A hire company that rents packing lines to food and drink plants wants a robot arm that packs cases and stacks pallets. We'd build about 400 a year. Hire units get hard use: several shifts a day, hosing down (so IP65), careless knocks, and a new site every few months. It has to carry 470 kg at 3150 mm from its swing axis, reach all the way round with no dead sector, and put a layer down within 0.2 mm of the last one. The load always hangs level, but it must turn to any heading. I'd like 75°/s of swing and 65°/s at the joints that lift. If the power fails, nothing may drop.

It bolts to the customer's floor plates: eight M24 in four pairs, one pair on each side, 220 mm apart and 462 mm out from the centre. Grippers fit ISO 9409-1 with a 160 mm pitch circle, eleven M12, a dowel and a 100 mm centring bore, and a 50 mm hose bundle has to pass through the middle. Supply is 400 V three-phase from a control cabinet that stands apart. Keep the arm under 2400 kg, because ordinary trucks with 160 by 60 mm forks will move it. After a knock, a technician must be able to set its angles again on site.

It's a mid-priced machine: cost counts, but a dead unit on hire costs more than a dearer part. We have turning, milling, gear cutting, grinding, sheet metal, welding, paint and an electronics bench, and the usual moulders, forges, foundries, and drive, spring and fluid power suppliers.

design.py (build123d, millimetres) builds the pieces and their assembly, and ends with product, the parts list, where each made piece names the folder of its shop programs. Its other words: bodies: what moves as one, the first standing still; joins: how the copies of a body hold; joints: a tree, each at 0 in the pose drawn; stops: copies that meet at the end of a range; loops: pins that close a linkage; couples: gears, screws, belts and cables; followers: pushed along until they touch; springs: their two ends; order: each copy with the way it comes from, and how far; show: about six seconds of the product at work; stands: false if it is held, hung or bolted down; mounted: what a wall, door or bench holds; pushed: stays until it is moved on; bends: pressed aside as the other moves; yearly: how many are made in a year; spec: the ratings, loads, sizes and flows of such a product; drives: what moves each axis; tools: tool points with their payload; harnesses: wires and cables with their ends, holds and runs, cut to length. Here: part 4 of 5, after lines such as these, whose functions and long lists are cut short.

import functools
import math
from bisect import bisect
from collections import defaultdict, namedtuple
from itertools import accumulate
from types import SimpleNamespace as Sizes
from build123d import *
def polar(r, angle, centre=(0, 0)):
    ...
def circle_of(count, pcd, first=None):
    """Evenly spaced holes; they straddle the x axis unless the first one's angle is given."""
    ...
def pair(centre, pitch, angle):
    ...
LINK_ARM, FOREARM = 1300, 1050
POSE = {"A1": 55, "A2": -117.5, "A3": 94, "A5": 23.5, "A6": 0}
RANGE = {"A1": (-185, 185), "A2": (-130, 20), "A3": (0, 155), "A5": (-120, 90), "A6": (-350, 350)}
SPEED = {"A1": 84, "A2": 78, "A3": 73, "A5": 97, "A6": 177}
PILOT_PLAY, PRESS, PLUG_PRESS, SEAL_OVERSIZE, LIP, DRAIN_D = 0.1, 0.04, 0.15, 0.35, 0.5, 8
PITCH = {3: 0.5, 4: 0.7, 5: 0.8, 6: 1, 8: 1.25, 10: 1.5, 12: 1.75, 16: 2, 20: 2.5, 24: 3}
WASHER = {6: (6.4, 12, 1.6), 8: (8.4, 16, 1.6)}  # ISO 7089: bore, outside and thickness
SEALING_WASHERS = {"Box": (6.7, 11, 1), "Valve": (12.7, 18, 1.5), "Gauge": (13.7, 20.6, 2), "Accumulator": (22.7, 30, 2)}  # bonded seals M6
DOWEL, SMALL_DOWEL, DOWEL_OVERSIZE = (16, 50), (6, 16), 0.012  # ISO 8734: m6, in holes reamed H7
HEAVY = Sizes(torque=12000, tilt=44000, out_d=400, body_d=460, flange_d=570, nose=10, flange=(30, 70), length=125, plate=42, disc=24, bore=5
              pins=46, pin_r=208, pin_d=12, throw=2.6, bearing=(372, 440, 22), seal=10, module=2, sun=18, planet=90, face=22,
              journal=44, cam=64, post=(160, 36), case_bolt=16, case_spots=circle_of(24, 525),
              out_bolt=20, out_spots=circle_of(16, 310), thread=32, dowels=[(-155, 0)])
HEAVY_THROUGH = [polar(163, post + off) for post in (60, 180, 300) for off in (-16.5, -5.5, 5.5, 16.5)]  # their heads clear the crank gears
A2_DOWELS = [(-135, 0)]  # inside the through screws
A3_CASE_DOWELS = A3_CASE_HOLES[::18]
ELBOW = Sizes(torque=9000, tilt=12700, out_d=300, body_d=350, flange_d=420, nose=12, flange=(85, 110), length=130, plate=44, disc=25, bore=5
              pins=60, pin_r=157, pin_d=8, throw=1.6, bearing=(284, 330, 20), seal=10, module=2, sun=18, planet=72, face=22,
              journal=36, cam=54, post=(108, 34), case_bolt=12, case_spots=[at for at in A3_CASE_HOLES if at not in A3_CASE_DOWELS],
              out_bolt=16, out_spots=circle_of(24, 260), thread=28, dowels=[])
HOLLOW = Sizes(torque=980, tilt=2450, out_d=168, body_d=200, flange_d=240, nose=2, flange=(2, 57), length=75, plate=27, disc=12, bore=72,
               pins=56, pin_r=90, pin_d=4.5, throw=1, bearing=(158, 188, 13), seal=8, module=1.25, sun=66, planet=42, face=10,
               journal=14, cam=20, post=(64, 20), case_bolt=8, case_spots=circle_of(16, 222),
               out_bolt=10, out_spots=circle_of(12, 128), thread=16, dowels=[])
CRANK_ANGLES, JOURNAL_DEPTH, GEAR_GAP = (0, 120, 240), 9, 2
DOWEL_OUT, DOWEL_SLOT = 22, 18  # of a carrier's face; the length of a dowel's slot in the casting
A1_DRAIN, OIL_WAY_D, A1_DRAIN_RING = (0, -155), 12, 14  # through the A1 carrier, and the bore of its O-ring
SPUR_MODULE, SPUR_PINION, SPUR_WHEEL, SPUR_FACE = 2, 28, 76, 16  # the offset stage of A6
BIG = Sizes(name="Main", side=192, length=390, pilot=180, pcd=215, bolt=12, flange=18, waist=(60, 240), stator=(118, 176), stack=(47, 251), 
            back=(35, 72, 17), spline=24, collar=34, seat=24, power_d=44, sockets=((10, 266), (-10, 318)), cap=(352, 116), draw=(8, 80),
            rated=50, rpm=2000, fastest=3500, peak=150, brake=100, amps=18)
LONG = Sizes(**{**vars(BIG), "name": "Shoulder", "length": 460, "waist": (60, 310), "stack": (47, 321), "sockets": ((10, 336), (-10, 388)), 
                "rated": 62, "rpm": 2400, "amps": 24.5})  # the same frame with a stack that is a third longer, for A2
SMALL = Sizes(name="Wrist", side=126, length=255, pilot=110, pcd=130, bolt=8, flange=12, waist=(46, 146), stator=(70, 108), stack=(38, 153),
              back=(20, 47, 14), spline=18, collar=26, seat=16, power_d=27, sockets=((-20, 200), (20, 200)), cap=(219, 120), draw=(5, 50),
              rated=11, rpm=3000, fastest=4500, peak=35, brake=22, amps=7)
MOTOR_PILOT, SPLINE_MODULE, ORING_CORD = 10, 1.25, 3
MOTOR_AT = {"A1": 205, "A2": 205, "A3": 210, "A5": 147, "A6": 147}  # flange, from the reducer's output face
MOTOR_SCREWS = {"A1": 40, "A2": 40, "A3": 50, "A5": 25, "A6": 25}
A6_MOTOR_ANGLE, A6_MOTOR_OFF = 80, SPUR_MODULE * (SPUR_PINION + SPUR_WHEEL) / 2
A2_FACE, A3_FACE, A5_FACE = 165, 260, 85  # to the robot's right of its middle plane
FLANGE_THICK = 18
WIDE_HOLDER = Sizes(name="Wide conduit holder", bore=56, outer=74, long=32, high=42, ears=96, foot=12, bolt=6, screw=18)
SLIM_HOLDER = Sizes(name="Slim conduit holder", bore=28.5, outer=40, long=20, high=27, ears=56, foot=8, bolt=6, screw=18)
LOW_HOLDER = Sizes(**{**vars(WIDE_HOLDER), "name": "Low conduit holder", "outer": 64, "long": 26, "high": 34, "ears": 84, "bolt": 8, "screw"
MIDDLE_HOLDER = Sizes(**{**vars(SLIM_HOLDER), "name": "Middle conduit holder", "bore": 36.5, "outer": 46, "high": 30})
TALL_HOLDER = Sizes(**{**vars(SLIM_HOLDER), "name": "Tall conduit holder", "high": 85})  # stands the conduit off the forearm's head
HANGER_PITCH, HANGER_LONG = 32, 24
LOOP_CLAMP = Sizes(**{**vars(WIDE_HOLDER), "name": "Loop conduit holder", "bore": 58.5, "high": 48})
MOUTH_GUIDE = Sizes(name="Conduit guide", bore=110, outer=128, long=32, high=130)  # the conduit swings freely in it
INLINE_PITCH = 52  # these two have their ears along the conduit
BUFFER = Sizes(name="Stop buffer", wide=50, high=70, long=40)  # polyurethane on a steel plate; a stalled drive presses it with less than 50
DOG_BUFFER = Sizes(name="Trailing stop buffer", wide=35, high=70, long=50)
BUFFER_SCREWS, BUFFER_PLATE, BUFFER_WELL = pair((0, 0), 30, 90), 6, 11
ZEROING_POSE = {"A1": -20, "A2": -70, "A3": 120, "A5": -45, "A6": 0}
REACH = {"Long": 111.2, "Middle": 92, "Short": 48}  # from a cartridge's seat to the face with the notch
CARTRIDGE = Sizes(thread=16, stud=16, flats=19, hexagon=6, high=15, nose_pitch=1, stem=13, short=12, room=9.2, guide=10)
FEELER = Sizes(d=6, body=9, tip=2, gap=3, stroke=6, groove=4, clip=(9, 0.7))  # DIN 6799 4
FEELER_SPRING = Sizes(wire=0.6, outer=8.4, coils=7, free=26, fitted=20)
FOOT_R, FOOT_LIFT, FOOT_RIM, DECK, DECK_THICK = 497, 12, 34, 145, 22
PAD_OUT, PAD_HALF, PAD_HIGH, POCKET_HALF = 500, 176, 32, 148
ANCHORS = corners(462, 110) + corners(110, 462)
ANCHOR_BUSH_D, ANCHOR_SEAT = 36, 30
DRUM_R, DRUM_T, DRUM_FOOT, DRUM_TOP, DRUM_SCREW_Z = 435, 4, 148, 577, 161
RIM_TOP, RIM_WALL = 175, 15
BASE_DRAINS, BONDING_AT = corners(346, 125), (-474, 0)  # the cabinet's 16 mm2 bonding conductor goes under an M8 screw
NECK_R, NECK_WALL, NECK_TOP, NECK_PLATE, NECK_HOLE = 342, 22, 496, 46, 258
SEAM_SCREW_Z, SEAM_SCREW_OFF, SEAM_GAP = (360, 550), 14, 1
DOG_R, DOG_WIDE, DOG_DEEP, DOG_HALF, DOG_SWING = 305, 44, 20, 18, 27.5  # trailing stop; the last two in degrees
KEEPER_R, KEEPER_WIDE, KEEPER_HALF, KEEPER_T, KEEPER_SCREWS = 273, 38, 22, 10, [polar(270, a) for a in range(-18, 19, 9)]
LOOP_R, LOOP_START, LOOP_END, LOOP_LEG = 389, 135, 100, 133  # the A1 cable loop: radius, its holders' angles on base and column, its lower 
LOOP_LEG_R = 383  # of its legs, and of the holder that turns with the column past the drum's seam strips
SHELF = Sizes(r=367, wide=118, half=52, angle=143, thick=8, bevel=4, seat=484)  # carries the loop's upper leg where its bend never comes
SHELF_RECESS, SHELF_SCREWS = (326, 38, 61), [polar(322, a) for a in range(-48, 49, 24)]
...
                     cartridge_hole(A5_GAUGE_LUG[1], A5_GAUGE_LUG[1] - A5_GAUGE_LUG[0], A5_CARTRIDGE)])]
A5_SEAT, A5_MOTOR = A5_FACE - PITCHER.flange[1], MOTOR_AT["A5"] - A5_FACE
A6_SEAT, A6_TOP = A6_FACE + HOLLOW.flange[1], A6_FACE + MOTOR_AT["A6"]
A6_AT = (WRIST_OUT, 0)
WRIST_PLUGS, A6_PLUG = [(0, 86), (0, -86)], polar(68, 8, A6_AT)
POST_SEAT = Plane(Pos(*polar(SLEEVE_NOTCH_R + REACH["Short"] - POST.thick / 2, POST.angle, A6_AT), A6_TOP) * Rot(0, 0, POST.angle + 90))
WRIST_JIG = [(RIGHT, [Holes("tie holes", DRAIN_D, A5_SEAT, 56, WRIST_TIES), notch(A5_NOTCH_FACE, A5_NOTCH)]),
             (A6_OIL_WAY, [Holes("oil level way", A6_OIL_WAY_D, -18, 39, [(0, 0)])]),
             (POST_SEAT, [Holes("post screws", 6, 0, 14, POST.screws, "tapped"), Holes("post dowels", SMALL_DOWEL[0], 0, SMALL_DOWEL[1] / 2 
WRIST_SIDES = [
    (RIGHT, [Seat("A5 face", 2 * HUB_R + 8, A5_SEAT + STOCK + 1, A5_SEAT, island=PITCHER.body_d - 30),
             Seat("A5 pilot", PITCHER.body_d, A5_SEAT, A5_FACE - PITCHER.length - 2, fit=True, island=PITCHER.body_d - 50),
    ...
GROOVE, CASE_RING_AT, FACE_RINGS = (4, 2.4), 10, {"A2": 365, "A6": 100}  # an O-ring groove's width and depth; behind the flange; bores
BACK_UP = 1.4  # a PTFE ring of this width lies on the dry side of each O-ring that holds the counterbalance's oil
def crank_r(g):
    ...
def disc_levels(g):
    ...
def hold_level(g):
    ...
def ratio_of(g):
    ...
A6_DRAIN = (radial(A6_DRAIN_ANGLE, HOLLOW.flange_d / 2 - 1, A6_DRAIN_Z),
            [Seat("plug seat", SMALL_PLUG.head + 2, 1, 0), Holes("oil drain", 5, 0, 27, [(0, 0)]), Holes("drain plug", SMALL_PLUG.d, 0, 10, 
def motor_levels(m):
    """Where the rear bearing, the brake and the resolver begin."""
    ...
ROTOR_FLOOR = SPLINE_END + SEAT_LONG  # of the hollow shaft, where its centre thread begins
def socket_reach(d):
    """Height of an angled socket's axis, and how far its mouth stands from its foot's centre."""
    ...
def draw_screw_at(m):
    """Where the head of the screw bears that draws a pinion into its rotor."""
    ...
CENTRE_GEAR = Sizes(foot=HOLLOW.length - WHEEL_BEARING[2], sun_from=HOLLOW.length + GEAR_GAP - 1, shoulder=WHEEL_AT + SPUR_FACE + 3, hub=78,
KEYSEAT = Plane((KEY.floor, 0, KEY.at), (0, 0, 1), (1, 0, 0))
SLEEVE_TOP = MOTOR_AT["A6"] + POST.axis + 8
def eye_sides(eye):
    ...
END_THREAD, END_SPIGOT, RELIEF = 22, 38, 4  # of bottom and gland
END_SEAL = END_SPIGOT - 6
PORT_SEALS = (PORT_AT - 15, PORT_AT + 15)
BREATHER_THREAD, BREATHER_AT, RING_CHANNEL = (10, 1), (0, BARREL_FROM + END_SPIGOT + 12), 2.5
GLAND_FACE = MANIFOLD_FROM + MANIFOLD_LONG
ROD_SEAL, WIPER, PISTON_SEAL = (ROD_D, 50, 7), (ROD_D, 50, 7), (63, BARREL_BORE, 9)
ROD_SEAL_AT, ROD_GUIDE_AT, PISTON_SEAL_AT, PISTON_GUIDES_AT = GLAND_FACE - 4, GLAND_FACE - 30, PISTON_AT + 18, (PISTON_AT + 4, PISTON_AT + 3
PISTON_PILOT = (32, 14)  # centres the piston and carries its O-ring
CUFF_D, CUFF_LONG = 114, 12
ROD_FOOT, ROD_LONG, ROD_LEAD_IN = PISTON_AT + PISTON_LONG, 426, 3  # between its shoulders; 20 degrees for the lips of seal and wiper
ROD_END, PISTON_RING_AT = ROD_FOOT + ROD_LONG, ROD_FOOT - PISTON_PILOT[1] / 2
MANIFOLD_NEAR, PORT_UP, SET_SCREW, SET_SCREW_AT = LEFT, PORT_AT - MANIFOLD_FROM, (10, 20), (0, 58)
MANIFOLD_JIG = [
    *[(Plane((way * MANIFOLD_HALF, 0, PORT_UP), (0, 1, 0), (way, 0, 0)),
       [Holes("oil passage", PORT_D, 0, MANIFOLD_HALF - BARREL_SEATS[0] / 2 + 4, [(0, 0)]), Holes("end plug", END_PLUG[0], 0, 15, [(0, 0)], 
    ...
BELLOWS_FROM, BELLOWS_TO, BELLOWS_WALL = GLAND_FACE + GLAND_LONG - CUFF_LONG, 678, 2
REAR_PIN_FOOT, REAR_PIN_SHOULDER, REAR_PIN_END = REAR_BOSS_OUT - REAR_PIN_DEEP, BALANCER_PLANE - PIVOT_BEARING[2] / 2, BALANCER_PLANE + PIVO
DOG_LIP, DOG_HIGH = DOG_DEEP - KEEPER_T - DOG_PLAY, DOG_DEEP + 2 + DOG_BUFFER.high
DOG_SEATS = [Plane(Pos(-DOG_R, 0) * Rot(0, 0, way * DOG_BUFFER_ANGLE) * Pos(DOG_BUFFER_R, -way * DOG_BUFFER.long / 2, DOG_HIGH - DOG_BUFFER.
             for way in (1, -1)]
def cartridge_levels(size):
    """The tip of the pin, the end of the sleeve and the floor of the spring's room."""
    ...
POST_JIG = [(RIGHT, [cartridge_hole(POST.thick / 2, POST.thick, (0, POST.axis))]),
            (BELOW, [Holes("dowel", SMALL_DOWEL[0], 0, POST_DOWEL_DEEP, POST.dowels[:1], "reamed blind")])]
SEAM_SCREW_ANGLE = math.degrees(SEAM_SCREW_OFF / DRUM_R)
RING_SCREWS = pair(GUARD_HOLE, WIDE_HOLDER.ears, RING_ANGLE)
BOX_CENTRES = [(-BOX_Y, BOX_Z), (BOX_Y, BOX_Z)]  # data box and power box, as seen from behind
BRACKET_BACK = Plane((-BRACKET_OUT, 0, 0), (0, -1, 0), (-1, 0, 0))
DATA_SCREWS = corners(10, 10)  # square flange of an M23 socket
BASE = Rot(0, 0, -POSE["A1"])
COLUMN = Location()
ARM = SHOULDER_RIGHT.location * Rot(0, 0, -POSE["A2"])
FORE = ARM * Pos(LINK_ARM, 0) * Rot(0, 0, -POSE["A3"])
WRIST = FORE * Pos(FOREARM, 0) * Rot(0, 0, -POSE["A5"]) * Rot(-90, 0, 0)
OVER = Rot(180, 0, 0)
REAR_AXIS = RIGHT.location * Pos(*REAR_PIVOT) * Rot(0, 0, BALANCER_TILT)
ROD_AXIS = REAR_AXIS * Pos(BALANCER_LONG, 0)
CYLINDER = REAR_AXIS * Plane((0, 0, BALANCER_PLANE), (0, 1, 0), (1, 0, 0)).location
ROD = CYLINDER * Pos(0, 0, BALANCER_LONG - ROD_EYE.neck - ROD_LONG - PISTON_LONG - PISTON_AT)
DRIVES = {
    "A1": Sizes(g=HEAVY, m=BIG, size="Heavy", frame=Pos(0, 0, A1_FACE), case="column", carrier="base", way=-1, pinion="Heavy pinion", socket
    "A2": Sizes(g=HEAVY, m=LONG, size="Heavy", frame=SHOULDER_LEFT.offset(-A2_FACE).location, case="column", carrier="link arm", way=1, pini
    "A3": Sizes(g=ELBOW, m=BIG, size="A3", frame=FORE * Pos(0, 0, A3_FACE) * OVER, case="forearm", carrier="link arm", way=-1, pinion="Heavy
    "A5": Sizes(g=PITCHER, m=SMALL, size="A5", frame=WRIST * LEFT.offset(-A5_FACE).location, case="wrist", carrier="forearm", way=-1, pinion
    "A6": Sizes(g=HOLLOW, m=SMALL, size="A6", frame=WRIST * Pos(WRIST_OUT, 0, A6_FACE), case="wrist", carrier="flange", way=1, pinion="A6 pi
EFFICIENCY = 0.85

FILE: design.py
# Screws are of grade 10.9, those of the reducers 12.9; they and the counterbalance's threads go in with thread locker, the dowels with retaining compound.
# Those that clamp the aluminium forearm are of grade 8.8. The M12 of the A3 case and motor get 85 Nm: 43 kN, 37 and 41 MPa of shear in their threads, and 42 kNm of
# friction at the case. The M16 of A5 get 205 Nm: 80 kN, and 51 MPa under the pressure plate.

PLACES, BODIES, JOINS, JOINTS, COUPLES, RATINGS, PLUGS, HOLDS, ORDER = defaultdict(list), defaultdict(list), [], [], [], [], {}, {}, [[]]
STOPS, SPRINGS = [], []


def point(place, x=0, y=0, z=0):
    return [round(v, 4) for v in (place * Pos(x, y, z)).position]


def heading(place, x=0, y=0, z=1):
    return [round(v, 7) for v in (place * Pos(x, y, z)).position - place.position]


def copy(piece, place, body):
    PLACES[piece].append(place)
    BODIES[body].append(f"{piece}-{len(PLACES[piece])}")
    return BODIES[body][-1]


def step(names, way=None, travel=0, **more):
    ORDER[-1].append({"put": names, **({"from": way, "travel": travel} if way else {}), **more})


def fit(piece, place, body, travel=0, way=(0, 0, 1), pressed_in=None):
    """One copy that comes in along its own z, or along way."""
    name = copy(piece, place, body)
    step([name], heading(place, *way) if travel else None, travel)
    if pressed_in:
        JOINS.append([name, pressed_in, "press"])
    return name


def fit_all(piece, places, body, travel):
    step([copy(piece, place, body) for place in places], heading(places[0]), travel)


def screws(d, long, face, spots, body, travel=0):
    fit_all(f"Screw M{d}x{long}", [face * Pos(*at) for at in spots], body, travel or long + 2)


def screws_on_washers(d, long, face, spots, body):
    fit_all(f"Washer M{d}", [face * Pos(*at) for at in spots], body, long)
    screws(d, long, face * Pos(0, 0, WASHER[d][2]), spots, body)


def begin_group():
    ORDER.append([])


def end_group(name, way, travel, **more):
    steps = ORDER.pop()
    ORDER[-1].append({"group": name, "steps": steps})
    step([f"@{name}"], way, travel, **more)


def hinge(name, on, moves, place, **more):
    JOINTS.append({"name": name, "type": "hinge", "on": on, "moves": moves, "at": point(place), "axis": heading(place), **more})


def holder(hold, h, place, body, travel=30, way=(0, 0, 1), screw=None):
    name = fit(h.name, place, body, travel, way)
    screws(h.bolt, screw or h.screw, place * Pos(0, 0, h.foot), pair((0, 0), h.ears, 90), body)
    HOLDS[hold] = {"by": name, "at": point(place, z=h.high), "along": heading(place, 1, 0, 0)}


def inline_holder(h, place, body, travel=30, way=(0, 0, 1)):
    name = fit(h.name, place, body, travel, way)
    screws(8, 20, place * Pos(0, 0, 8), pair((0, 0), INLINE_PITCH, 0), body)
    return {"by": name, "at": point(place, z=h.high), "along": heading(place, 1, 0, 0)}


def cartridge(axis, size, seat, body, notched):
    """The spring holds the pin clear of the next link until the gauge presses it in."""
    (_, end, floor), feeler = cartridge_levels(size), f"{axis} feeler"
    begin_group()
    sleeve = fit(f"{size} zeroing cartridge", seat, body)
    spring = fit("Feeler spring", seat * Pos(0, 0, floor), body, CARTRIDGE.high - floor + 2)
    pin = fit(f"{size} feeler pin", seat, feeler, REACH[size] + CARTRIDGE.high)
    clip = fit("Feeler clip", seat * Pos(0, 0, end - FEELER.clip[1]), feeler, 12, (-1, 0, 0))
    end_group(f"{axis} cartridge", heading(seat), REACH[size])
    fit("Cartridge cap", seat, body, 12)
    JOINS.append([clip, pin, "snap"])
    JOINTS.append({"name": feeler, "type": "slide", "on": body, "moves": feeler, "at": point(seat, z=end), "axis": heading(seat, z=-1), "range": [0, FEELER.stroke],
                   "after": {axis: ZEROING_POSE[axis] - POSE[axis]}})
    STOPS.extend([{"joint": feeler, "at": 0, "between": [clip, sleeve]}, {"joint": feeler, "at": FEELER.stroke, "between": [pin, notched]}])
    SPRINGS.append({"copy": spring, "from": [body, point(seat, z=floor)], "to": [feeler, point(seat, z=floor + FEELER_SPRING.fitted)]})


def turning_bearing(piece, place, inner_body, outer_body, travel, way=(0, 0, 1)):
    names = [copy(f"{piece} inner ring", place, inner_body), copy(f"{piece} outer ring", place, outer_body)]
    step(names, heading(place, *way), travel)
    return names


def reducer(axis, way):
    d = DRIVES[axis]
    g, turn = d.g, d.way * POSE[axis]
    output, throw = d.frame * Rot(0, 0, turn), 90 - g.pins * turn
    case = copy(f"{axis} reducer case", d.frame, d.case)
    parts = [case, copy(f"{axis} reducer carrier", output, d.carrier), copy(f"{d.size} output seal", d.frame * Pos(0, 0, g.nose), d.case),
             *[copy(f"{d.size} main bearing", d.frame * Pos(0, 0, z), d.case) for z in (g.plate - g.bearing[2], hold_level(g))]]
    d.cranks, discs = [], []
    for k, a in enumerate(CRANK_ANGLES, 1):
        place = output * Pos(*polar(crank_r(g), a)) * Rot(0, 0, throw - 90)
        d.cranks.append(copy(f"{d.size} crankshaft", place, f"{axis} crank {k}"))
        hinge(f"{axis} crank {k}", d.carrier, f"{axis} crank {k}", place)
    for k, (side, z) in enumerate(zip((1, -1), disc_levels(g)), 1):
        place = output * Pos(*polar(side * g.throw, throw), z + g.disc / 2)
        discs.append(copy(f"{d.size} cycloid disc", place if side > 0 else place * OVER, f"{axis} disc {k}"))
        hinge(f"{axis} disc {k}", f"{axis} crank 1", f"{axis} disc {k}", place * Pos(crank_r(g), 0), range=sorted(g.pins * d.way * (end - POSE[axis]) for end in RANGE[axis]))
    COUPLES.extend({"follows": f"{axis} disc {k}", "drive": axis, "ratio": g.pins * d.way, "between": [disc, case], "unit": True} for k, disc in enumerate(discs, 1))
    COUPLES.extend({"follows": f"{axis} crank {k}", "drive": f"{axis} disc 1", "ratio": -1, "between": [crank, discs[0]], "unit": True} for k, crank in enumerate(d.cranks, 1))
    if g is HOLLOW:
        parts += [copy(f"A6 input bearing {part} ring", d.frame * Pos(0, 0, CENTRE_GEAR.foot), body) for part, body in (("inner", "A6 centre gear"), ("outer", d.carrier))]
    begin_group()
    step(parts + d.cranks + discs)
    fit(f"{d.size} case O-ring", d.frame * Pos(0, 0, g.flange[1] + CASE_RING_AT), d.case, g.length - g.flange[1] + 30)
    if axis in FACE_RINGS:
        fit(f"{axis} face O-ring", d.frame * Pos(0, 0, GROOVE[1] - ORING_CORD / 2), d.carrier, 6, (0, 0, -1))
    if axis == "A1":
        fit("Drain O-ring", output * Pos(*A1_DRAIN, GROOVE[1] - ORING_CORD / 2), d.carrier, 6, (0, 0, -1))
    for at in A2_DOWELS if axis == "A2" else g.dowels:
        fit("Dowel 16x50", output * Pos(*at, -DOWEL_OUT), d.carrier, DOWEL[1], (0, 0, -1), parts[1])
    for at in A3_CASE_DOWELS * (g is ELBOW):
        fit("Dowel 16x50", d.frame * Pos(*at, g.flange[0]), d.case, DOWEL[1], pressed_in=case)
    end_group(f"{axis} reducer", heading(d.frame, z=way), g.length + 40)


def motor(axis, travel):
    """A motor with its pinion and O-ring, built aside and then bolted on."""
    d = DRIVES[axis]
    g, m, rotor = d.g, d.m, f"{axis} rotor"
    kind, frame, ratio = m.name, SMALL if m is SMALL else BIG, ratio_of(g)
    flange, turn = d.frame * Pos(0, 0, MOTOR_AT[axis]), ratio * d.way * POSE[axis]
    if g is HOLLOW:
        ratio *= SPUR_WHEEL / SPUR_PINION
        flange *= Pos(*polar(A6_MOTOR_OFF, A6_MOTOR_ANGLE))
        turn = A6_MOTOR_ANGLE + 180 + 180 / SPUR_PINION + (A6_MOTOR_ANGLE - turn) * SPUR_WHEEL / SPUR_PINION
    place, spun, (bearing, brake, resolver) = flange * Rot(0, 0, d.sockets[0]), flange * Rot(0, 0, turn), motor_levels(m)
    parts = [copy(f"{kind} motor {part}", place * Pos(0, 0, z), d.case)
             for part, z in (("housing", 0), ("stator", 0), ("front bearing", 6), ("rear bearing", bearing), ("brake", brake), ("resolver", resolver))]
    parts.append(copy(f"{kind} motor rotor", spun, rotor))
    for use, size, spot in zip(("power", "signal"), (m.power_d, SMALL.power_d), m.sockets):
        foot = place * Plane((m.side / 2 - 1, *spot), d.sockets[1], (1, 0, 0)).location
        parts.append(copy(f"{kind} motor {use} socket", foot, d.case))
        high, out = socket_reach(size)
        PLUGS[f"{axis}_{use}"] = {"on": parts[-1], "by": "M23 12" if use == "signal" else "M40 6" if frame is BIG else "M23 6",
                                  "at": point(foot, out, 0, high), "out": heading(foot, 1, 0, 0), "row": heading(foot), "keyed": f"marked {axis} on a sleeve"}
    begin_group()
    step(parts)
    pinion = fit(d.pinion, spun, rotor, ROTOR_FLOOR + 2 * MOTOR_PILOT, (0, 0, -1))
    screws(*m.draw, spun * Pos(0, 0, draw_screw_at(m)) * OVER, [(0, 0)], rotor, MOTOR_AT[axis] - 40)
    fit(f"{frame.name} motor O-ring", place * Pos(0, 0, -MOTOR_PILOT / 2), d.case, 12, (0, 0, -1))
    end_group(f"{axis} motor", heading(place), travel)
    screws(m.bolt, MOTOR_SCREWS[axis], place * Pos(0, 0, m.flange), circle_of(4, m.pcd), d.case, travel * (axis == "A1"))
    hinge(rotor, d.case, rotor, flange)
    if g is HOLLOW:
        COUPLES.append({"follows": rotor, "drive": "A6 centre gear", "ratio": -SPUR_WHEEL / SPUR_PINION, "between": [pinion, "A6 centre wheel-1"]})
    else:
        COUPLES.append({"follows": rotor, "drive": axis, "ratio": ratio * d.way, "between": [pinion, d.cranks[0]], "planet": True})
    RATINGS.append({"joint": axis, "by": [parts[1], parts[6]], "rated": min(round(m.rated * ratio * EFFICIENCY, -1), g.torque), "peak": round(m.peak * ratio * EFFICIENCY, -2),
                    "speed": SPEED[axis], "brake": True})


def oil_plugs(face, spots, body):
    fit_all("Oil plug", [face * Pos(*at) for at in spots], body, 16)


def buffers(b, frame, seats, body):
    for seat in seats:
        fit(b.name, frame * seat.location, body, 30)
        screws(6, 18, frame * seat.offset(BUFFER_PLATE).location, BUFFER_SCREWS, body, b.long + 14)


def case_screws(axis, long):
    d = DRIVES[axis]
    screws(d.g.case_bolt, long, d.frame * Pos(0, 0, d.g.flange[0]) * OVER, d.g.case_spots, d.case)


def lay_out_axes():
    links = ["base", "column", "link arm", "forearm", "wrist", "flange"]
    for (axis, d), on, moves in zip(DRIVES.items(), links, links[1:]):
        hinge(axis, on, moves, d.frame, range=[end - POSE[axis] for end in RANGE[axis]])


def lay_out_base():
    base = fit("Base", BASE, "base")
    for at in ANCHORS:
        fit("Anchor bush", BASE * Pos(*at, ANCHOR_SEAT), "base", 30, pressed_in=base)
    groove = BASE * Pos(0, 0, NECK_TOP - DOG_DEEP)
    begin_group()
    fit("Trailing stop", groove * Pos(DOG_R, 0), "trailing stop")
    buffers(DOG_BUFFER, groove * Pos(DOG_R, 0), DOG_SEATS, "trailing stop")
    end_group("trailing stop with buffers", [0, 0, 1], 25)
    hinge("trailing stop", "base", "trailing stop", groove, range=[-DOG_SWING, DOG_SWING])
    STOPS.extend({"joint": "trailing stop", "at": way * DOG_SWING, "between": ["Trailing stop-1", base]} for way in (1, -1))
    step([copy("Trailing stop keeper", BASE * Pos(0, 0, NECK_TOP - KEEPER_T), "base")], path=[[0, 0, KEEPER_T + 1], heading(BASE, -KEEPER_WIDE, 0, 0), [0, 0, DOG_HIGH]])
    fit_all("Button screw M10x25", [BASE * Pos(*at, NECK_TOP) for at in KEEPER_SCREWS], "base", 27)
    oil_plugs(BASE * DRAIN_SIDE.location, [(0, 0)], "base")
    screws_on_washers(8, 12, BASE * Pos(0, 0, PAD_HIGH), [BONDING_AT], "base")
    HOLDS["loop_start"] = inline_holder(LOOP_CLAMP, BASE * Pos(*LOOP_HOLDER, RIM_TOP) * Rot(0, 0, LOOP_START - 90), "base")
    fit("Box bracket", BASE, "base", 30)
    screws(10, 20, BASE * Pos(0, 0, RIM_TOP + BRACKET_T), BRACKET_SCREWS, "base")
    shelf = BASE * Pos(0, 0, SHELF.seat) * Rot(0, 0, SHELF.angle)
    fit("Glide shelf", shelf, "base", 20)
    fit_all("Button screw M8x20", [shelf * Pos(*at, SHELF.thick) for at in SHELF_SCREWS], "base", 22)  # 2 Nm and thread locker, as the acetal bears no more


def lay_out_column():
    begin_group()
    column = fit("Rotating column", COLUMN, "column")
    reducer("A1", -1)
    case_screws("A1", 65)
    fit("A1 stop pin", Pos(-A1_STOP_R, 0, TABLE_UNDER + A1_PIN_DEEP) * OVER, "column", A1_PIN_DEEP + 25, pressed_in=column)
    HOLDS["loop_end"] = inline_holder(LOOP_CLAMP, Pos(*UNDER_HOLDER, TABLE_UNDER) * Rot(0, 0, LOOP_END + 90) * OVER, "column")
    fit("Rear pivot pin", REAR_AXIS, "column", REAR_PIN_DEEP + 5, pressed_in=column)
    end_group("column", [0, 0, 1], 80)
    screws(20, 65, BASE * Pos(0, 0, NECK_TOP - NECK_PLATE + 2) * OVER, HEAVY.out_spots, "base")
    buffers(BUFFER, COLUMN, A2_BUFFERS, "column")
    cartridge("A1", "Long", FAR_PAD.location * Pos(*A1_GAUGE), "column", "Base-1")
    cartridge("A2", "Short", SHOULDER_RIGHT.location * Pos(*polar(*A2_GAUGE), -COLUMN_PARTING) * OVER, "column", "Link arm-1")
    oil_plugs(SHOULDER_LEFT.offset(A2_MOTOR).location, A2_PLUGS, "column")
    fit_all("Oil plug", [Pos(*at, A1_MOTOR) for at in A1_PLUGS], "column", 500)


def lay_out_link_arm():
    begin_group()
    arm = fit("Link arm", ARM, "link arm")
    reducer("A2", 1)
    screws(20, 150, ARM * Pos(0, 0, A2_FACE - HEAVY.length) * OVER, HEAVY_THROUGH, "link arm")
    fit("Pivot spacer", ARM * Pos(*LUG, SPACER_FLOOR), "link arm", 140, pressed_in=arm)
    for hold, (x, face), long, way_out in (("arm_top", HIGH_PAD, 30, [(0, 0, -16), (LINK_ARM - HIGH_PAD[0], 0, 0), (0, 0, 140)]), ("arm_foot", LOW_PAD, 25, [(0, 0, -45), (-500, 0, 0)])):
        place = ARM * Pos(x, 0, HANGER_FACE) * OVER
        HOLDS[hold] = {"by": copy("Conduit hanger", place, "link arm"), "at": point(place, z=WIDE_HOLDER.high), "along": heading(ARM, 1, 0, 0)}
        step([HOLDS[hold]["by"]], path=[heading(ARM, *move) for move in way_out])
        screws(6, long, ARM * Pos(x, 0, face - 7), pair((0, 0), HANGER_PITCH, 90), "link arm")
    inline_holder(MOUTH_GUIDE, ARM * Pos(*MOUTH_HOLDER, ARM_DISC_OUT) * Rot(0, 0, MOUTH_HEADING), "link arm", ARM_DISC_R, (-1, 0, 0))
    end_group("link arm", heading(ARM), 140)
    screws(16, 80, SHOULDER_LEFT.offset(A2_SCREW_SEAT).location, HEAVY.case_spots, "column")

def lay_out_forearm():
    begin_group()
    forearm = fit("Forearm", FORE, "forearm")
    reducer("A3", -1)
    case_screws("A3", 60)
    for x, y, z in CORE_HOLES:
        fit("Core plug", FORE * Pos(x, y, z) * OVER, "forearm", 14, pressed_in=forearm)
    oil_plugs(FORE * BELOW.offset(A3_MOTOR).location, A3_PLUGS, "forearm")
    for at, z in A5_PLUGS:
        oil_plugs(FORE * Pos(0, 0, z), [at], "forearm")
    cartridge("A3", "Middle", FORE * Pos(*A3_CARTRIDGE, FORE_PARTING) * OVER, "forearm", "Link arm-1")
    cartridge("A5", "Middle", FORE * Pos(*A5_CARTRIDGE, A5_GAUGE_LUG[1]), "forearm", "Wrist housing-1")
    buffers(BUFFER, FORE, A3_BUFFERS, "forearm")
    end_group("forearm", heading(FORE, z=-1), 80)
    screws(16, 70, ARM * Pos(0, 0, RECESS_FLOOR), A3_OUT_SPOTS, "link arm")


def lay_out_wrist():
    a6 = DRIVES["A6"].frame
    begin_group()
    housing = fit("Wrist housing", WRIST, "wrist")
    reducer("A5", -1)
    case_screws("A5", 40)
    begin_group()
    gear = fit("A6 centre gear", a6, "A6 centre gear")
    fit("Centre gear key", a6 * KEYSEAT.location, "A6 centre gear", 10)
    fit("A6 centre wheel", a6, "A6 centre gear", 35, pressed_in=gear)
    inner, _ = turning_bearing("Centre gear bearing", a6 * Pos(0, 0, CENTRE_GEAR.shoulder), "A6 centre gear", "wrist", 15)
    JOINS.append([inner, gear, "press"])
    end_group("centre gear with wheel and bearing", heading(a6, z=-1), 90)
    reducer("A6", -1)
    JOINS.append(["A6 input bearing inner ring-1", gear, "press"])
    case_screws("A6", 70)
    hinge("A6 centre gear", "wrist", "A6 centre gear", a6)
    COUPLES.append({"follows": "A6 centre gear", "drive": "A6", "ratio": ratio_of(HOLLOW), "between": [gear, DRIVES["A6"].cranks[0]], "planet": True})
    begin_group()
    flange = fit("Tool flange", a6, "flange")
    sleeve = fit("Wrist sleeve", a6, "flange", 16, pressed_in=flange)
    end_group("tool flange", heading(a6, z=-1), SLEEVE_TOP + 15)
    screws(10, 20, a6 * Pos(0, 0, 11 - FLANGE_THICK) * OVER, HOLLOW.out_spots, "flange")
    fit("Sleeve seal", WRIST * Pos(*A6_AT, A6_TOP - 1) * OVER, "wrist", 40, (0, 0, -1), housing)
    oil_plugs(WRIST * LEFT.offset(A5_MOTOR).location, WRIST_PLUGS, "wrist")
    oil_plugs(WRIST * Pos(0, 0, A6_TOP), [A6_PLUG], "wrist")
    fit("Oil level plug", WRIST * RIGHT.location * Pos(*A6_LEVEL_PLUG, WRIST_PAD_FACE), "wrist", 16)
    fit("Small oil plug", a6 * A6_DRAIN[0].location, "wrist", 12)
    post = WRIST * POST_SEAT.location
    for at in POST.dowels:
        fit("Dowel 6x16", post * Pos(*at, -SMALL_DOWEL[1] / 2), "wrist", 80, pressed_in=housing)
    fit("Cartridge post", post, "wrist", 80)
    screws(6, 30, post * Pos(0, 0, POST.high - POST.well), POST.screws, "wrist")
    cartridge("A6", "Short", post * RIGHT.location * Pos(0, POST.axis, POST.thick / 2), "wrist", sleeve)
    end_group("wrist", heading(FORE, z=-1), 60)
    fit("Pressure plate", FORE * Pos(*WRIST_AT, OVAL_FLOOR), "forearm", 80)
    screws(16, 75, FORE * Pos(0, 0, OVAL_FLOOR + PRESSURE_PLATE_T), A5_OUT_SPOTS, "forearm")


def lay_out_counterbalance():
    block = CYLINDER * Pos(0, 0, MANIFOLD_FROM)
    near = block * MANIFOLD_NEAR.offset(MANIFOLD_WIDE / 2).location
    begin_group()
    fit("Cylinder barrel", CYLINDER, "cylinder")
    behind = (GROOVE[0] + BACK_UP) / 2
    for z, d, side in zip(PORT_SEALS, BARREL_SEATS, (-1, 1)):
        for piece, at in sorted((("O-ring", z), ("back-up ring", z + side * behind)), key=lambda ring_at: ring_at[1]):
            fit(f"Manifold {piece} {d}", CYLINDER * Pos(0, 0, at), "cylinder", 70)
    fit("Manifold", block, "cylinder", MANIFOLD_LONG + 5)
    begin_group()
    fit("Piston rod", ROD, "piston rod")
    fit("Piston O-ring", ROD * Pos(0, 0, PISTON_RING_AT), "piston rod", PISTON_LONG, (0, 0, -1))
    fit("Piston back-up ring", ROD * Pos(0, 0, PISTON_RING_AT - behind), "piston rod", PISTON_LONG, (0, 0, -1))
    piston = fit("Piston", ROD, "piston rod", PISTON_LONG + 5, (0, 0, -1))
    fit("Piston seal", ROD * Pos(0, 0, PISTON_SEAL_AT), "piston rod", 30, (0, 0, -1), piston)
    for z, way, travel in zip(PISTON_GUIDES_AT, (-1, 1), (20, ROD_LONG + 60)):
        fit("Piston guide ring", ROD * Pos(0, 0, z), "piston rod", travel, (0, 0, way))
    end_group("piston and rod", heading(ROD), BARREL_TO - PISTON_AT + 10)
    for piece, z, way, travel in (("Gland", GLAND_FACE - END_SEAL, 1, 260), ("Cylinder bottom", BARREL_FROM + END_SEAL, -1, 45)):
        begin_group()
        name = fit(piece, CYLINDER, "cylinder")
        if way > 0:
            fit("Gland back-up ring", CYLINDER * Pos(0, 0, z + behind), "cylinder", 12, (0, 0, -1))
            fit("Rod seal", CYLINDER * Pos(0, 0, ROD_SEAL_AT + ROD_SEAL[2] + 1) * OVER, "cylinder", 30, (0, 0, -1))
            fit("Rod guide ring", CYLINDER * Pos(0, 0, ROD_GUIDE_AT), "cylinder", 25, (0, 0, -1))
            fit("Rod wiper", CYLINDER * Pos(0, 0, GLAND_FACE + GLAND_LONG - WIPER[2]), "cylinder", 10, pressed_in=name)
        fit("Barrel O-ring", CYLINDER * Pos(0, 0, z), "cylinder", 12, (0, 0, -way))
        end_group(piece.lower(), heading(CYLINDER, z=way), travel)
    fit("Set screw M10x20", block * RIGHT.location * Pos(*SET_SCREW_AT, (BARREL_SEATS[1] - PILOT_PLAY) / 2 + SET_SCREW[1]), "cylinder", 22)
    bellows = fit("Rod bellows", CYLINDER, "cylinder", 200, pressed_in="Gland-1")
    JOINS.append([fit("Bellows clamp", CYLINDER * Pos(0, 0, BELLOWS_FROM), "cylinder", 200), bellows, "clamp"])
    JOINS.append([fit("Small bellows clamp", CYLINDER * Pos(0, 0, BELLOWS_TO - CUFF_LONG) * Rot(0, 0, 90), "piston rod", 60), bellows, "clamp"])
    for piece, pivot, body, pin_body, turn in (("Rear eye", REAR_AXIS, "cylinder", "column", 0), ("Rod eye", ROD_AXIS, "piston rod", "link arm", 180)):
        place = pivot * Pos(0, 0, BALANCER_PLANE) * Rot(0, turn, 0)
        eye = fit(piece, place, body, 40, (-1, 0, 0))
        JOINS.append([turning_bearing("Pivot bearing", place * Pos(0, 0, -PIVOT_BEARING[2] / 2), pin_body, body, 60)[1], eye, "press"])
    for side, _ in MANIFOLD_JIG[:2]:
        oil_plugs(block * side.location, [(0, 0)], "cylinder")
    fit("Small oil plug", near * Pos(BLEED_OFF, -PORT_UP), "cylinder", 12)
    ports = [*[("Accumulator", "Accumulator", block * Pos(way * VESSEL_OFF, 0) * OVER) for way in (1, -1)], ("Pressure gauge", "Gauge", near * Pos(GAUGE_OFF, -PORT_UP)),
             *[(piece, "Valve", near * Pos(x, -PORT_UP)) for piece, x in zip(("Test coupling", "Bursting plug"), VALVE_OFF)]]
    for piece, seal, port in ports:
        fit(f"{seal} sealing washer", port, "cylinder", 10)
        fit(piece, port * Pos(0, 0, SEALING_WASHERS[seal][2]), "cylinder", 18)
    fit("Breather", CYLINDER * RIGHT.location * Pos(*BREATHER_AT, BARREL_D / 2), "cylinder", 12)
    end_group("counterbalance", heading(ARM), 160, turn={"at": point(REAR_AXIS), "axis": heading(REAR_AXIS), "angle": -10.3})
    fit("Rear pivot cap", REAR_AXIS * Pos(0, 0, REAR_PIN_END), "column", 20)
    screws(16, 35, REAR_AXIS * Pos(0, 0, REAR_PIN_END + CAP_T), [(0, 0)], "column")
    lug = ARM * Pos(*LUG)
    fit("Rod pivot pin", lug, "link arm", CAP_FLOOR - ROD_PIN_FOOT + 30)
    fit("Rod pivot cap", lug * Pos(0, 0, CAP_FLOOR), "link arm", 30)
    screws(8, 16, lug * Pos(0, 0, CAP_FLOOR + CAP_T - 7), CAP_SCREWS, "link arm")
    screws(12, 25, lug * Pos(0, 0, CAP_FLOOR + CAP_T - 7), [(0, 0)], "link arm")
    hinge("counterbalance swing", "column", "cylinder", REAR_AXIS * Pos(0, 0, BALANCER_PLANE))
    JOINTS.append({"name": "counterbalance stroke", "type": "slide", "on": "cylinder", "moves": "piston rod", "at": point(ROD, z=GLAND_FACE), "axis": heading(ROD), "range": [-40, 200]})


BOX_PLACES = [BASE * BRACKET_BACK.location * Pos(*at) for at in BOX_CENTRES]
BOARD_PLACE = BOX_PLACES[0] * Pos(0, BOARD_UP, BOX_FLOOR + STANDOFF)


def lay_out_electrics():
    holder("table", LOW_HOLDER, NEAR_PAD.location, "column", 120, (0, -1, 0))
    holder("wall", MIDDLE_HOLDER, LEFT.offset(GUARD_FACE).location * Pos(*flipped([WALL_HOLDER])[0]), "column")
    for hold, outward in (("guard_near", RIGHT), ("guard_far", LEFT)):
        near = outward is RIGHT
        seen = (lambda spots: spots) if near else flipped
        fit("Cable guard", RIGHT.offset(GUARD_FACE if near else -GUARD_FACE - GUARD_T).location, "column", 30, (0, 0, 1 if near else -1))
        face = outward.offset(GUARD_FACE + GUARD_T).location
        screws(10, 20, face, seen(GUARD_SCREWS), "column")
        place = face * Pos(*seen([GUARD_HOLE])[0]) * Rot(0, 0, RING_ANGLE if near else -RING_ANGLE)
        HOLDS[hold] = {"by": fit("Flanged conduit holder", place, "column", 20), "at": point(place, z=WIDE_HOLDER.long / 2), "along": [0, -1, 0]}
        screws(WIDE_HOLDER.bolt, WIDE_HOLDER.screw, face * Pos(0, 0, WIDE_HOLDER.foot), seen(RING_SCREWS), "column")
    fit("Elbow bracket", FORE * Pos(0, 0, FORE_PAD_FACE), "forearm", 20)
    face = FORE * Pos(0, 0, FORE_PAD_FACE + GUARD_T)
    screws(8, 20, face, ELBOW_SCREWS, "forearm")
    holder("elbow", WIDE_HOLDER, face * Pos(*ELBOW_HOLDER) * Rot(0, 0, ELBOW_HEADING), "forearm")
    for (at, z, turn), hold in zip(FORE_HOLDERS, ("forearm", "forearm_head")):
        holder(hold, SLIM_HOLDER, FORE * Pos(*at, z) * Rot(0, 0, turn), "forearm")
    fit("Wrist bracket", WRIST * RIGHT.offset(WRIST_PAD_FACE).location, "wrist", 20)
    face = WRIST * RIGHT.offset(WRIST_PAD_FACE + GUARD_T).location
    screws(8, 16, face, WRIST_SCREWS, "wrist")
    holder("wrist", TALL_HOLDER, face * Pos(*WRIST_HOLDER) * Rot(0, 0, WRIST_HEADING), "wrist", screw=TALL_HOLDER.foot + GUARD_T)
    for use, place in zip(("Data", "Power"), BOX_PLACES):
        fit("Electrical box", place, "base", 30)
        fit_all("Box sealing washer", [place * Pos(*at, BOX_FLOOR) for at in BOX_SCREWS], "base", 10)
        screws(6, 20, place * Pos(0, 0, BOX_FLOOR + SEALING_WASHERS["Box"][2]), BOX_SCREWS, "base")
        fit(f"{use} cable entry", place * Pos(*BOX_ENTRY), "base", 30, (0, 0, -1))
        fit("Cable entry nut", place * Pos(*BOX_ENTRY, BOX_FLOOR), "base", BOX_D)
        screws_on_washers(6, 12, place * Pos(0, 0, EARTH_BOSS), [EARTH_AT], "base")
    fit_all("Board spacer", [BOARD_PLACE * Pos(*at, -STANDOFF) for at in BOARD_HOLES], "base", 10)
    fit("Resolver board", BOARD_PLACE, "base", BOX_D)
    screws(3, 6, BOARD_PLACE * Pos(0, 0, BOARD_T), BOARD_HOLES, "base")


def lay_out_covers():
    for use, place, socket_at, spots, d in zip(("Data", "Power"), BOX_PLACES, (DATA_SOCKET_AT, POWER_SOCKET_AT), (DATA_SCREWS, POWER_SCREWS), (3, 4)):
        lid = place * Pos(0, 0, BOX_D + LID_GAP)
        fit("Lid gasket", place * Pos(0, 0, BOX_D - (GASKET_T - LID_GAP) / 2), "base", 20)
        fit_all("Washer M6", [place * Pos(*at, BOX_D) for at in LID_SCREWS], "base", 10)
        begin_group()
        fit(f"{use} lid", lid, "base")
        fit(f"{use} socket", lid * Pos(*socket_at, LID_T), "base", 20)
        screws(d, 6 if d == 3 else 8, lid * Pos(*socket_at, LID_T + d), spots, "base")
        end_group(f"{use.lower()} lid", heading(lid), 45)
        screws(6, 18, lid * Pos(0, 0, LID_T), LID_SCREWS, "base")
    begin_group()
    fit("Drum edge trim", BASE, "base", 20, pressed_in=fit("Drum front half", BASE, "base"))
    for way in (1, -1):
        fit("Seam strip", BASE * Rot(0, 0, way * 90), "base", 20, (-1, 0, 0))
        fit_all("Button screw M4x8", [BASE * radial(way * (90 - SEAM_SCREW_ANGLE), DRUM_R, z).location for z in SEAM_SCREW_Z], "base", 10)
    end_group("drum front", heading(BASE, 1, 0, 0), DRUM_R + 60)
    rear = BASE * Rot(0, 0, 180)
    begin_group()
    fit("Drum edge trim", rear, "base", 20, pressed_in=fit("Drum rear half", rear, "base"))
    end_group("drum rear", heading(rear, 1, 0, 0), BRACKET_OUT + BOX_D + 60)
    for way in (1, -1):
        fit_all("Button screw M4x8", [BASE * radial(way * (90 + SEAM_SCREW_ANGLE), DRUM_R, z).location for z in SEAM_SCREW_Z], "base", 10)
    for a in DRUM_ANGLES:
        fit("Button screw M6x12", BASE * radial(a, DRUM_R, DRUM_SCREW_Z).location, "base", 14)


lay_out_axes()
lay_out_base()
lay_out_column()
lay_out_link_arm()
lay_out_forearm()
lay_out_wrist()
for name, way_in in (("A1", 560), ("A2", 150), ("A3", 210), ("A5", 60), ("A6", 60)):
    motor(name, way_in)
lay_out_counterbalance()
lay_out_electrics()
LAST_BEFORE_CABLES = ORDER[0][-1]["put"][0]
lay_out_covers()


# ================================================================ cable set
# The controller stands in a cabinet of its own; its stop button cuts the drives there and lets the brakes fall in.
# 400 V three-phase from the cabinet's five servo drivers: power socket, then one motor cable an axis;
#     6 mm2 for the rated 18 A (60 A peak) of A1 and A3, 10 mm2 for the 24.5 A (65 A peak) of A2, 1.5 mm2 for the rated 7 A (24 A peak) of A5 and A6.
#     With 470 kg at the worst reach A2 draws 19.3 A, A3 14.4 A and A5 5.1 A. Above their rated speed the motors run with a weakened field;
#     A2 then lifts that load at its full 78 degrees a second with 15.4 of its 15.6 kW.
# Earth: a core in each motor cable, on its plug's earth contact, and through its motor to the casting; a wire from each socket to a screw in its box;
#     the cabinet's bonding conductor to a screw in the base. Each screen lies all round on its plug's shell and on the gland of its box.
# 24 V from the cabinet's brake outputs: the pair in each motor cable, 1.4 A for a main brake and 0.7 A for a wrist brake.
# 24 V 0.5 A and RS-422 from the cabinet: data socket, then the link to J1 of the resolver board, which has its fuse.
# 8 kHz excitation, sine, cosine and winding temperature: J2 to J6 of the resolver board, one resolver cable an axis.
LINK_NETS = ("+24V", "GND", "TX_P", "TX_N", "RX_P", "RX_N")
PAIR_COLOURS = ("white", "brown", "green", "yellow", "grey", "pink", "blue", "red")
LOOP, WIDE, MIDDLE, SLIM = "conduit 44", "conduit 42", "conduit 27", "conduit 21"
MOTOR_CABLES = {"Main": (6, 1, 1.4, 13.9), "Shoulder": (10, 1, 1.4, 17.1), "Wrist": (1.5, 0.5, 0.7, 8.5)}  # mm2 of a phase and of a brake core, the brake's amps, diameter
POWER_PINS = {"M40 6": ("U", "V", "W", "PE", "+", "-"), "M23 6": ("1", "2", "6", "PE", "4", "5")}  # of U, V, W, earth and brake, on standard servo sockets


def resolver_nets(axis):
    """One twisted pair each."""
    return *[f"{axis}_{winding}_{end}" for winding in ("EXC", "SIN", "COS") for end in "PN"], f"{axis}_TEMP", "GND"


def motor_cables(k, axis):
    m = DRIVES[axis].m
    phase, brake, brake_amps, d = MOTOR_CABLES[m.name]
    cores = [(f"{axis}_U", "black", m.amps), (f"{axis}_V", "brown", m.amps), (f"{axis}_W", "grey", m.amps), ("PE", "green-yellow", 0),
             (f"{axis}_BRAKE_P", f"red {brake} mm2", brake_amps), (f"{axis}_BRAKE_N", f"blue {brake} mm2", brake_amps)]
    return [{"kind": f"4x{phase}+2x{brake} screened robot cable", "d": d, "from": "power", "to": f"{axis}_power",
             "cores": [[net, str(6 * k + n), pin, colour, amps] for n, ((net, colour, amps), pin) in enumerate(zip(cores, POWER_PINS[PLUGS[f"{axis}_power"]["by"]]), 1)]},
            {"kind": "4x2x0.25 screened robot cable", "d": 6.8, "from": f"{axis}_board", "to": f"{axis}_signal",
             "cores": [[net, str(pin), str(pin), colour, 0.03] for pin, (net, colour) in enumerate(zip(resolver_nets(axis), PAIR_COLOURS), 1)]}]


def led(place, *points):
    return [point(place, *p) for p in points]


def breakout(place, at, along):
    return {"at": point(place, *at), "along": heading(place, *Vector(along).normalized())}


def covered(cover, *via):
    return {"via": list(via), "cover": cover}


def a1_loop():
    """Clockwise down onto the deck, up in a half circle, and back under the table."""
    low, high, start = DECK + LOOP_CLAMP.outer / 2, TABLE_UNDER - LOOP_CLAMP.high, LOOP_START - POSE["A1"]
    r, turn = (high - low) / 2, start - LOOP_LEG
    bend = [(turn - math.degrees(u / LOOP_R), low + r + v) for u, v in (polar(r, a) for a in range(-90, 91, 30))]
    return [[*polar(LOOP_LEG_R, a), z] for a, z in (*[(a, low) for a in range(start - 30, turn + 5, -15)], *bend, *[(a, high) for a in range(turn + 15, LOOP_END - 10, 15)])]


DATA_BOX, POWER_BOX = BOX_PLACES
LID_TOP = BOX_D + LID_GAP + LID_T
HARNESSES = [
    {"name": "Cable set", "after": LAST_BEFORE_CABLES,
     "ends": {"power": {"on": "Power socket-1", "by": "screw", "at": point(POWER_BOX, *POWER_SOCKET_AT, LID_TOP - 14), "out": heading(POWER_BOX, z=-1),
                        "row": heading(POWER_BOX, 1, 0, 0), "pitch": 3.5, "amps": 40, "mm2": 10},  # its contacts stand in several rows
              "earth": {"on": "Screw M6x12-2", "by": "ring M6", "at": point(POWER_BOX, *EARTH_AT, EARTH_BOSS), "out": heading(POWER_BOX, 0, 1, 0), "row": heading(POWER_BOX)},
              **{f"{axis}_board": {"board": "Resolver board-1", "ref": f"J{k}", "keyed": f"marked J{k} on a sleeve"} for k, axis in enumerate(POSE, 2)}, **PLUGS},
     "holds": {**HOLDS,
               "power_entry": {"by": "Power cable entry-1", "at": point(POWER_BOX, *BOX_ENTRY, 8), "along": heading(POWER_BOX)},
               "data_entry": {"by": "Data cable entry-1", "at": point(DATA_BOX, *BOX_ENTRY, 8), "along": heading(DATA_BOX)},
               "base_fork": breakout(BASE, (*polar(LOOP_R, LOOP_START + 12), 223), (*polar(1, LOOP_START - 78), 0)),
               "column_fork": breakout(COLUMN, (-228, 322, 640), (-0.68, -0.15, 0.72)),
               "A1_fork": breakout(COLUMN, (-150, 275, 965), (0.4, -0.8, 0.45)),
               "A2_fork": breakout(COLUMN, (170, 235, 800), (0.9, 0.42, 0)),
               "elbow_fork": breakout(FORE, (*polar(50, ELBOW_HEADING, ELBOW_HOLDER), 210), (*polar(1, ELBOW_HEADING + 8), 0)),
               "A3_fork": breakout(FORE, (255, 235, -115), (-0.6, 0, -0.8)),
               "wrist_fork": breakout(WRIST, (256, -52, -64), (-0.55, 0.85, 0))},
     "runs": [covered("ties", "power", 205, "power_entry", 385, *led(BASE, (-466, -52, 255), (-416, -8, 248), (-392, 60, 238), (-368, 132, 226)), "base_fork"),
              ["power", 175, *led(POWER_BOX, (60, 30, 30)), "earth"],
              *[[f"{axis}_board", long, *led(DATA_BOX, (14 * (k - 4), 0, 96)), "data_entry"] for k, (axis, long) in enumerate(zip(POSE, (210, 215, 220, 230, 245)))],
              covered("ties", "data_entry", 235, *led(BASE, (-440, 156, 250), (-376, 166, 232)), "base_fork"),
              covered(LOOP, "base_fork", 82, "loop_start", 2495, *a1_loop(), "loop_end", 210, [-165, 346, 570], "column_fork"),
              covered(WIDE, "column_fork", 345, [-310, 312, 686], [-405, 296, 692], [-462, 240, 690], "guard_far", 349, "guard_near",
                      598, [-440, -272, 684], [-335, -350, 658], [-190, -380, 638], "table", 990, [185, -380, 642], [340, -374, 684], [465, -364, 785], [528, -354, 915], [530, -348, 1020], "arm_foot",
                      805, "arm_top",
                      880, *led(FORE, (17, -134, 376), (-15, 67, 410), (50, 215, 392), (150, 275, 290)), "elbow", 50, "elbow_fork"),
              covered(MIDDLE, "column_fork", 385, [-262, 325, 760], [-215, 325, 890], "A1_fork"),
              covered(MIDDLE, "column_fork", 390, [-252, 295, 725], [-200, 225, 792], "wall", 222, "A2_fork"),
              covered("ties", "elbow_fork", 495, *led(FORE, (335, 165, 205), (392, 196, 150), (392, 212, 65), (330, 226, -20)), "A3_fork"),
              covered(SLIM, "elbow_fork", 260, *led(FORE, (375, 132, 202)), "forearm",
                      408, *led(FORE, (689, 46, 205)), "forearm_head", 430, *led(FORE, (1090, -70, 290)), "wrist",
                      235, *led(WRIST, (292, -150, -74)), "wrist_fork"),
              *[[f"{plug[:2]}_fork", long, plug] for plug, long in (("A1_power", 166), ("A1_signal", 200), ("A2_power", 320), ("A2_signal", 375), ("A3_power", 230), ("A3_signal", 285))],
              *[["wrist_fork", 520, *led(WRIST, (205, 90, -68), (200, 210, z - 25), (140, 268, z)), f"A5_{use}"] for use, z in (("power", 20), ("signal", -20))],
              ["wrist_fork", 225, "A6_power"], ["wrist_fork", 185, "A6_signal"]],
     "wires": [["PE", "power.31", "earth.1", "6 mm2 green-yellow"]],
     "cables": [cable for k, axis in enumerate(POSE) for cable in motor_cables(k, axis)]},
    {"name": "Link", "after": LAST_BEFORE_CABLES,
     "ends": {"board": {"board": "Resolver board-1", "ref": "J1"},
              "socket": {"on": "Data socket-1", "by": "solder", "at": point(DATA_BOX, *DATA_SOCKET_AT, LID_TOP - 10), "out": heading(DATA_BOX, z=-1),
                         "row": heading(DATA_BOX, 1, 0, 0), "pitch": 2.5},
              "earth": {"on": "Screw M6x12-1", "by": "ring M6", "at": point(DATA_BOX, *EARTH_AT, EARTH_BOSS), "out": heading(DATA_BOX, -1, 0, 0), "row": heading(DATA_BOX)}},
     "runs": [covered("twisted", "board", 205, *led(DATA_BOX, (-30, -20, 52), (10, -70, 50)), "socket"), ["socket", 160, "earth"]],
     "wires": [*[[net, f"board.{pin}", f"socket.{pin}", f"AWG24 {colour}", 0.5] for pin, (net, colour) in enumerate(zip(LINK_NETS, PAIR_COLOURS), 1)],
               ["PE", "socket.7", "earth.1", "1 mm2 green-yellow"]]}]


# ================================================================ parts list
ORANGE, BLACK, GREY, DARK_GREY = "#f0700f paint", "#1f2022 paint", "#8a909a paint", "#55585e paint"
STEEL, BLACKENED, ZINC, RUBBER, PLASTIC, AMBER = "steel", "blackened steel", "zinc steel", "black rubber", "black plastic", "#d8620f plastic"
IRON, A356, SHEET_ALU, S235, S355 = "ductile iron", "aluminium A356", "aluminium 5052-H32", "mild steel S235", "structural steel S355"
C45, CRMO, CASE_STEEL, FREE_CUTTING, SHAFT_STEEL = "steel C45", "alloy steel 42CrMo4", "case-hardening steel 16MnCr5", "free-cutting steel 11SMnPb30", "hardened shaft steel"
STAINLESS, ACETAL = "stainless steel 303", "acetal (POM)"


def made(folder, material, finish, **more):
    return {"folder": folder, "material": material, "finish": finish, **more}


def bought(name, material, finish, grams, **more):
    return {"bought": name, "material": material, "finish": finish, "grams": grams, **more}


def thread(male, d, z0, z1, pitch=None, at=(0, 0)):
    return {"male": male, "d": d, "pitch": pitch or PITCH[d], "from": [*at, z0], "to": [*at, z1]}


def stud(d, shoulder, long):
    return thread(True, d, shoulder + math.copysign(RELIEF, long), shoulder + long, FINE)


def tapped_in(sides):
    return [{"male": False, "d": f.d, "pitch": pitch_of(f), "from": point(side.location, *at, f.top), "to": point(side.location, *at, f.top - f.deep)}
            for side, features in sides for f in features if isinstance(f, Holes) and f.kind.startswith("tapped") for at in f.spots]


def reducer_parts(size, axes, case, carrier, crank, disc, bearing, seal):
    g = DRIVES[axes[0]].g
    rolling = "taper roller" if g is HEAVY else "angular contact"
    name = f"cycloidal reducer, {g.torque} Nm, ratio {ratio_of(g):.4g}, {g.flange_d} across, with {rolling} main bearings for {g.tilt} Nm of tilt"
    parts = {f"{size} crankshaft": bought(name, STEEL, STEEL, crank), f"{size} cycloid disc": bought(name, STEEL, STEEL, disc),
             f"{size} main bearing": bought(name, STEEL, STEEL, bearing), f"{size} output seal": bought(name, "rubber FKM", RUBBER, seal),
             f"{size} case O-ring": {"bought": f"ORING {g.body_d - 5}x{ORING_CORD}"}}
    if g is HOLLOW:
        parts |= {"A6 input bearing inner ring": bought(name, STEEL, STEEL, 85), "A6 input bearing outer ring": bought(name, STEEL, STEEL, 65)}
    for axis in axes:
        in_case = [thread(False, g.case_bolt, *g.flange[::-1], at=at) for at in g.case_spots] if axis == "A2" else tapped_in([A6_DRAIN] * (axis == "A6"))
        in_carrier = [] if axis == "A2" else [thread(False, g.out_bolt, 0, g.thread, at=at) for at in g.out_spots]
        parts[f"{axis} reducer case"] = bought(name, STEEL, ORANGE, case, threads=in_case)
        parts[f"{axis} reducer carrier"] = bought(name, STEEL, STEEL, carrier, threads=in_carrier)
    return parts


def motor_parts(m, grams):
    name = (f"AC servo motor {m.side} square, 400 V {m.rated * m.rpm / 9550:.1f} kW, {m.amps} A, {m.rated} Nm at {m.rpm} rpm, {m.peak} Nm peak, up to {m.fastest} rpm, "
            f"with shaft seal, 24 V {m.brake} Nm brake and resolver")
    parts = (("housing", "aluminium", BLACK), ("stator", "copper", "copper"), ("rotor", STEEL, STEEL), ("front bearing", STEEL, STEEL), ("rear bearing", STEEL, STEEL),
             ("brake", STEEL, BLACKENED), ("resolver", STEEL, ZINC), ("power socket", "zinc", BLACK), ("signal socket", "zinc", BLACK))
    pieces = {f"{m.name} motor {part}": bought(name, material, finish, g) for (part, material, finish), g in zip(parts, grams)}
    pieces[f"{m.name} motor rotor"]["threads"] = [thread(False, m.draw[0], ROTOR_FLOOR, ROTOR_FLOOR + 2.5 * m.draw[0])]
    return pieces


PIECES = {
    "Base": made("base", IRON, ORANGE),

    "Rotating column": made("column", IRON, ORANGE, threads=tapped_in(COLUMN_SIDES + COLUMN_JIG)),
    "Link arm": made("link_arm", IRON, ORANGE, threads=tapped_in(ARM_SIDES)),
    "Forearm": made("forearm", A356, ORANGE, threads=tapped_in(FORE_SIDES + FORE_JIG)),
    "Wrist housing": made("wrist", IRON, ORANGE, threads=tapped_in(WRIST_SIDES + WRIST_JIG)),
    "Drum front half": made("drum_front", S235, BLACK),
    "Drum rear half": made("drum_rear", S235, BLACK),
    "Seam strip": made("seam_strip", S235, BLACK),
    "Anchor bush": made("anchor_bush", C45, BLACKENED),
    "Trailing stop": made("trailing_stop", CRMO, BLACKENED),
    "Trailing stop keeper": made("stop_keeper", S355, ZINC),
    "A1 stop pin": made("a1_stop_pin", CRMO, BLACKENED),
    **{f"{size} zeroing cartridge": made(f"{size.lower()}_cartridge", FREE_CUTTING, ORANGE, threads=[
        thread(True, CARTRIDGE.thread, -RELIEF, -CARTRIDGE.stud), thread(True, CARTRIDGE.thread, CARTRIDGE.hexagon + 2, CARTRIDGE.high, CARTRIDGE.nose_pitch)]) for size in REACH},
    **{f"{size} feeler pin": made(f"{size.lower()}_feeler", STAINLESS, "stainless steel") for size in REACH},
    "Feeler spring": made("feeler_spring", "stainless steel 304", "stainless steel"),
    "Cartridge post": made("cartridge_post", S355, BLACK, threads=tapped_in(POST_JIG)),
    "Pressure plate": made("pressure_plate", S355, ORANGE),
    "Glide shelf": made("glide_shelf", ACETAL, "white plastic"),
    "Heavy pinion": made("heavy_pinion", CASE_STEEL, STEEL),
    "A5 pinion": made("a5_pinion", CASE_STEEL, STEEL),
    "A6 pinion": made("a6_pinion", CASE_STEEL, STEEL),
    "A6 centre gear": made("centre_gear", CRMO, STEEL),
    "A6 centre wheel": made("centre_wheel", CRMO, STEEL),
    "Tool flange": made("tool_flange", CRMO, BLACKENED),
    "Wrist sleeve": made("sleeve", S355, STEEL),
    "Cylinder barrel": made("barrel", S355, BLACK, threads=[thread(False, BARREL_THREAD, z, z + way * END_THREAD, FINE) for z, way in ((BARREL_FROM, 1), (BARREL_TO, -1))]),
    "Cylinder bottom": made("cylinder_bottom", CRMO, BLACK, threads=[stud(REAR_EYE.thread, REAR_EYE.neck, -EYE_THREAD_LONG), stud(BARREL_THREAD, BARREL_FROM, END_THREAD - 4)]),
    "Gland": made("gland", C45, ZINC, threads=[stud(BARREL_THREAD, GLAND_FACE, 4 - END_THREAD)]),
    "Piston": made("piston", IRON, STEEL, threads=[thread(False, PISTON_THREAD, ROD_FOOT - PISTON_PILOT[1] - 1, PISTON_AT, FINE)]),
    "Piston rod": made("piston_rod", SHAFT_STEEL, "chrome",
                       threads=[stud(PISTON_THREAD, ROD_FOOT - PISTON_PILOT[1], PISTON_PILOT[1] - PISTON_LONG), stud(ROD_EYE.thread, ROD_FOOT + ROD_LONG, EYE_THREAD_LONG)]),
    "Rear eye": made("rear_eye", S355, GREY, threads=tapped_in(eye_sides(REAR_EYE))),
    "Rod eye": made("rod_eye", S355, BLACK, threads=tapped_in(eye_sides(ROD_EYE))),
    "Manifold": made("manifold", S355, BLACK),
    "Rear pivot pin": made("rear_pin", CRMO, ZINC),
    "Rear pivot cap": made("rear_cap", C45, ZINC),
    "Rod pivot pin": made("rod_pin", CRMO, STEEL),
    "Rod pivot cap": made("rod_cap", C45, DARK_GREY),
    "Pivot spacer": made("pivot_spacer", S355, STEEL),
    "Cable guard": made("cable_guard", S235, BLACK),
    "Elbow bracket": made("elbow_bracket", S235, BLACK),
    "Wrist bracket": made("wrist_bracket", S235, BLACK),
    "Box bracket": made("box_bracket", S235, BLACK),
    "Electrical box": made("box", A356, BLACK),
    "Lid gasket": made("lid_gasket", "foam", RUBBER),
    "Power lid": made("power_lid", SHEET_ALU, BLACK),
    "Data lid": made("data_lid", SHEET_ALU, BLACK),
    "Resolver board": made("resolver_board", "FR4", "green plastic"),
    **reducer_parts("Heavy", ("A1", "A2"), 42000, 64000, 6000, 18000, 6800, 180),
    **reducer_parts("A3", ("A3",), 21000, 41000, 4100, 9500, 3100, 100),
    **reducer_parts("A5", ("A5",), 9400, 12600, 1000, 2700, 1250, 50),
    **reducer_parts("A6", ("A6",), 8200, 5700, 260, 1400, 750, 35),
    **motor_parts(BIG, (10500, 18700, 15400, 460, 290, 3600, 250, 220, 90)),
    **motor_parts(LONG, (11800, 25000, 20700, 460, 290, 3600, 250, 220, 90)),
    **motor_parts(SMALL, (3300, 4900, 3500, 160, 110, 1000, 180, 90, 90)),
    **{f"{m.name} motor O-ring": {"bought": f"ORING {m.pilot - 5}x{ORING_CORD}"} for m in (BIG, SMALL)},
    "Centre gear bearing inner ring": bought("sealed ball bearing 61815-2RZ, 75 x 95 x 10, greased for life", STEEL, STEEL, 85),
    "Centre gear bearing outer ring": bought("sealed ball bearing 61815-2RZ, 75 x 95 x 10, greased for life", STEEL, STEEL, 65),
    "Pivot bearing inner ring": bought("sealed roller bearing NNF 5010, 50 x 80 x 40, 150 kN", STEEL, STEEL, 480),
    "Pivot bearing outer ring": bought("sealed roller bearing NNF 5010, 50 x 80 x 40, 150 kN", STEEL, STEEL, 280),
    "Sleeve seal": bought("rotary shaft seal 65 x 80 x 8, FKM", "rubber FKM", RUBBER, 20),
    "Rod seal": bought("hydraulic rod seal 40 x 50 x 7, polyurethane u-cup, 400 bar", "TPU", "blue plastic", 5),
    "Piston seal": bought("hydraulic piston seal 63 x 75 x 9, polyurethane u-cup, 400 bar", "TPU", "blue plastic", 11),
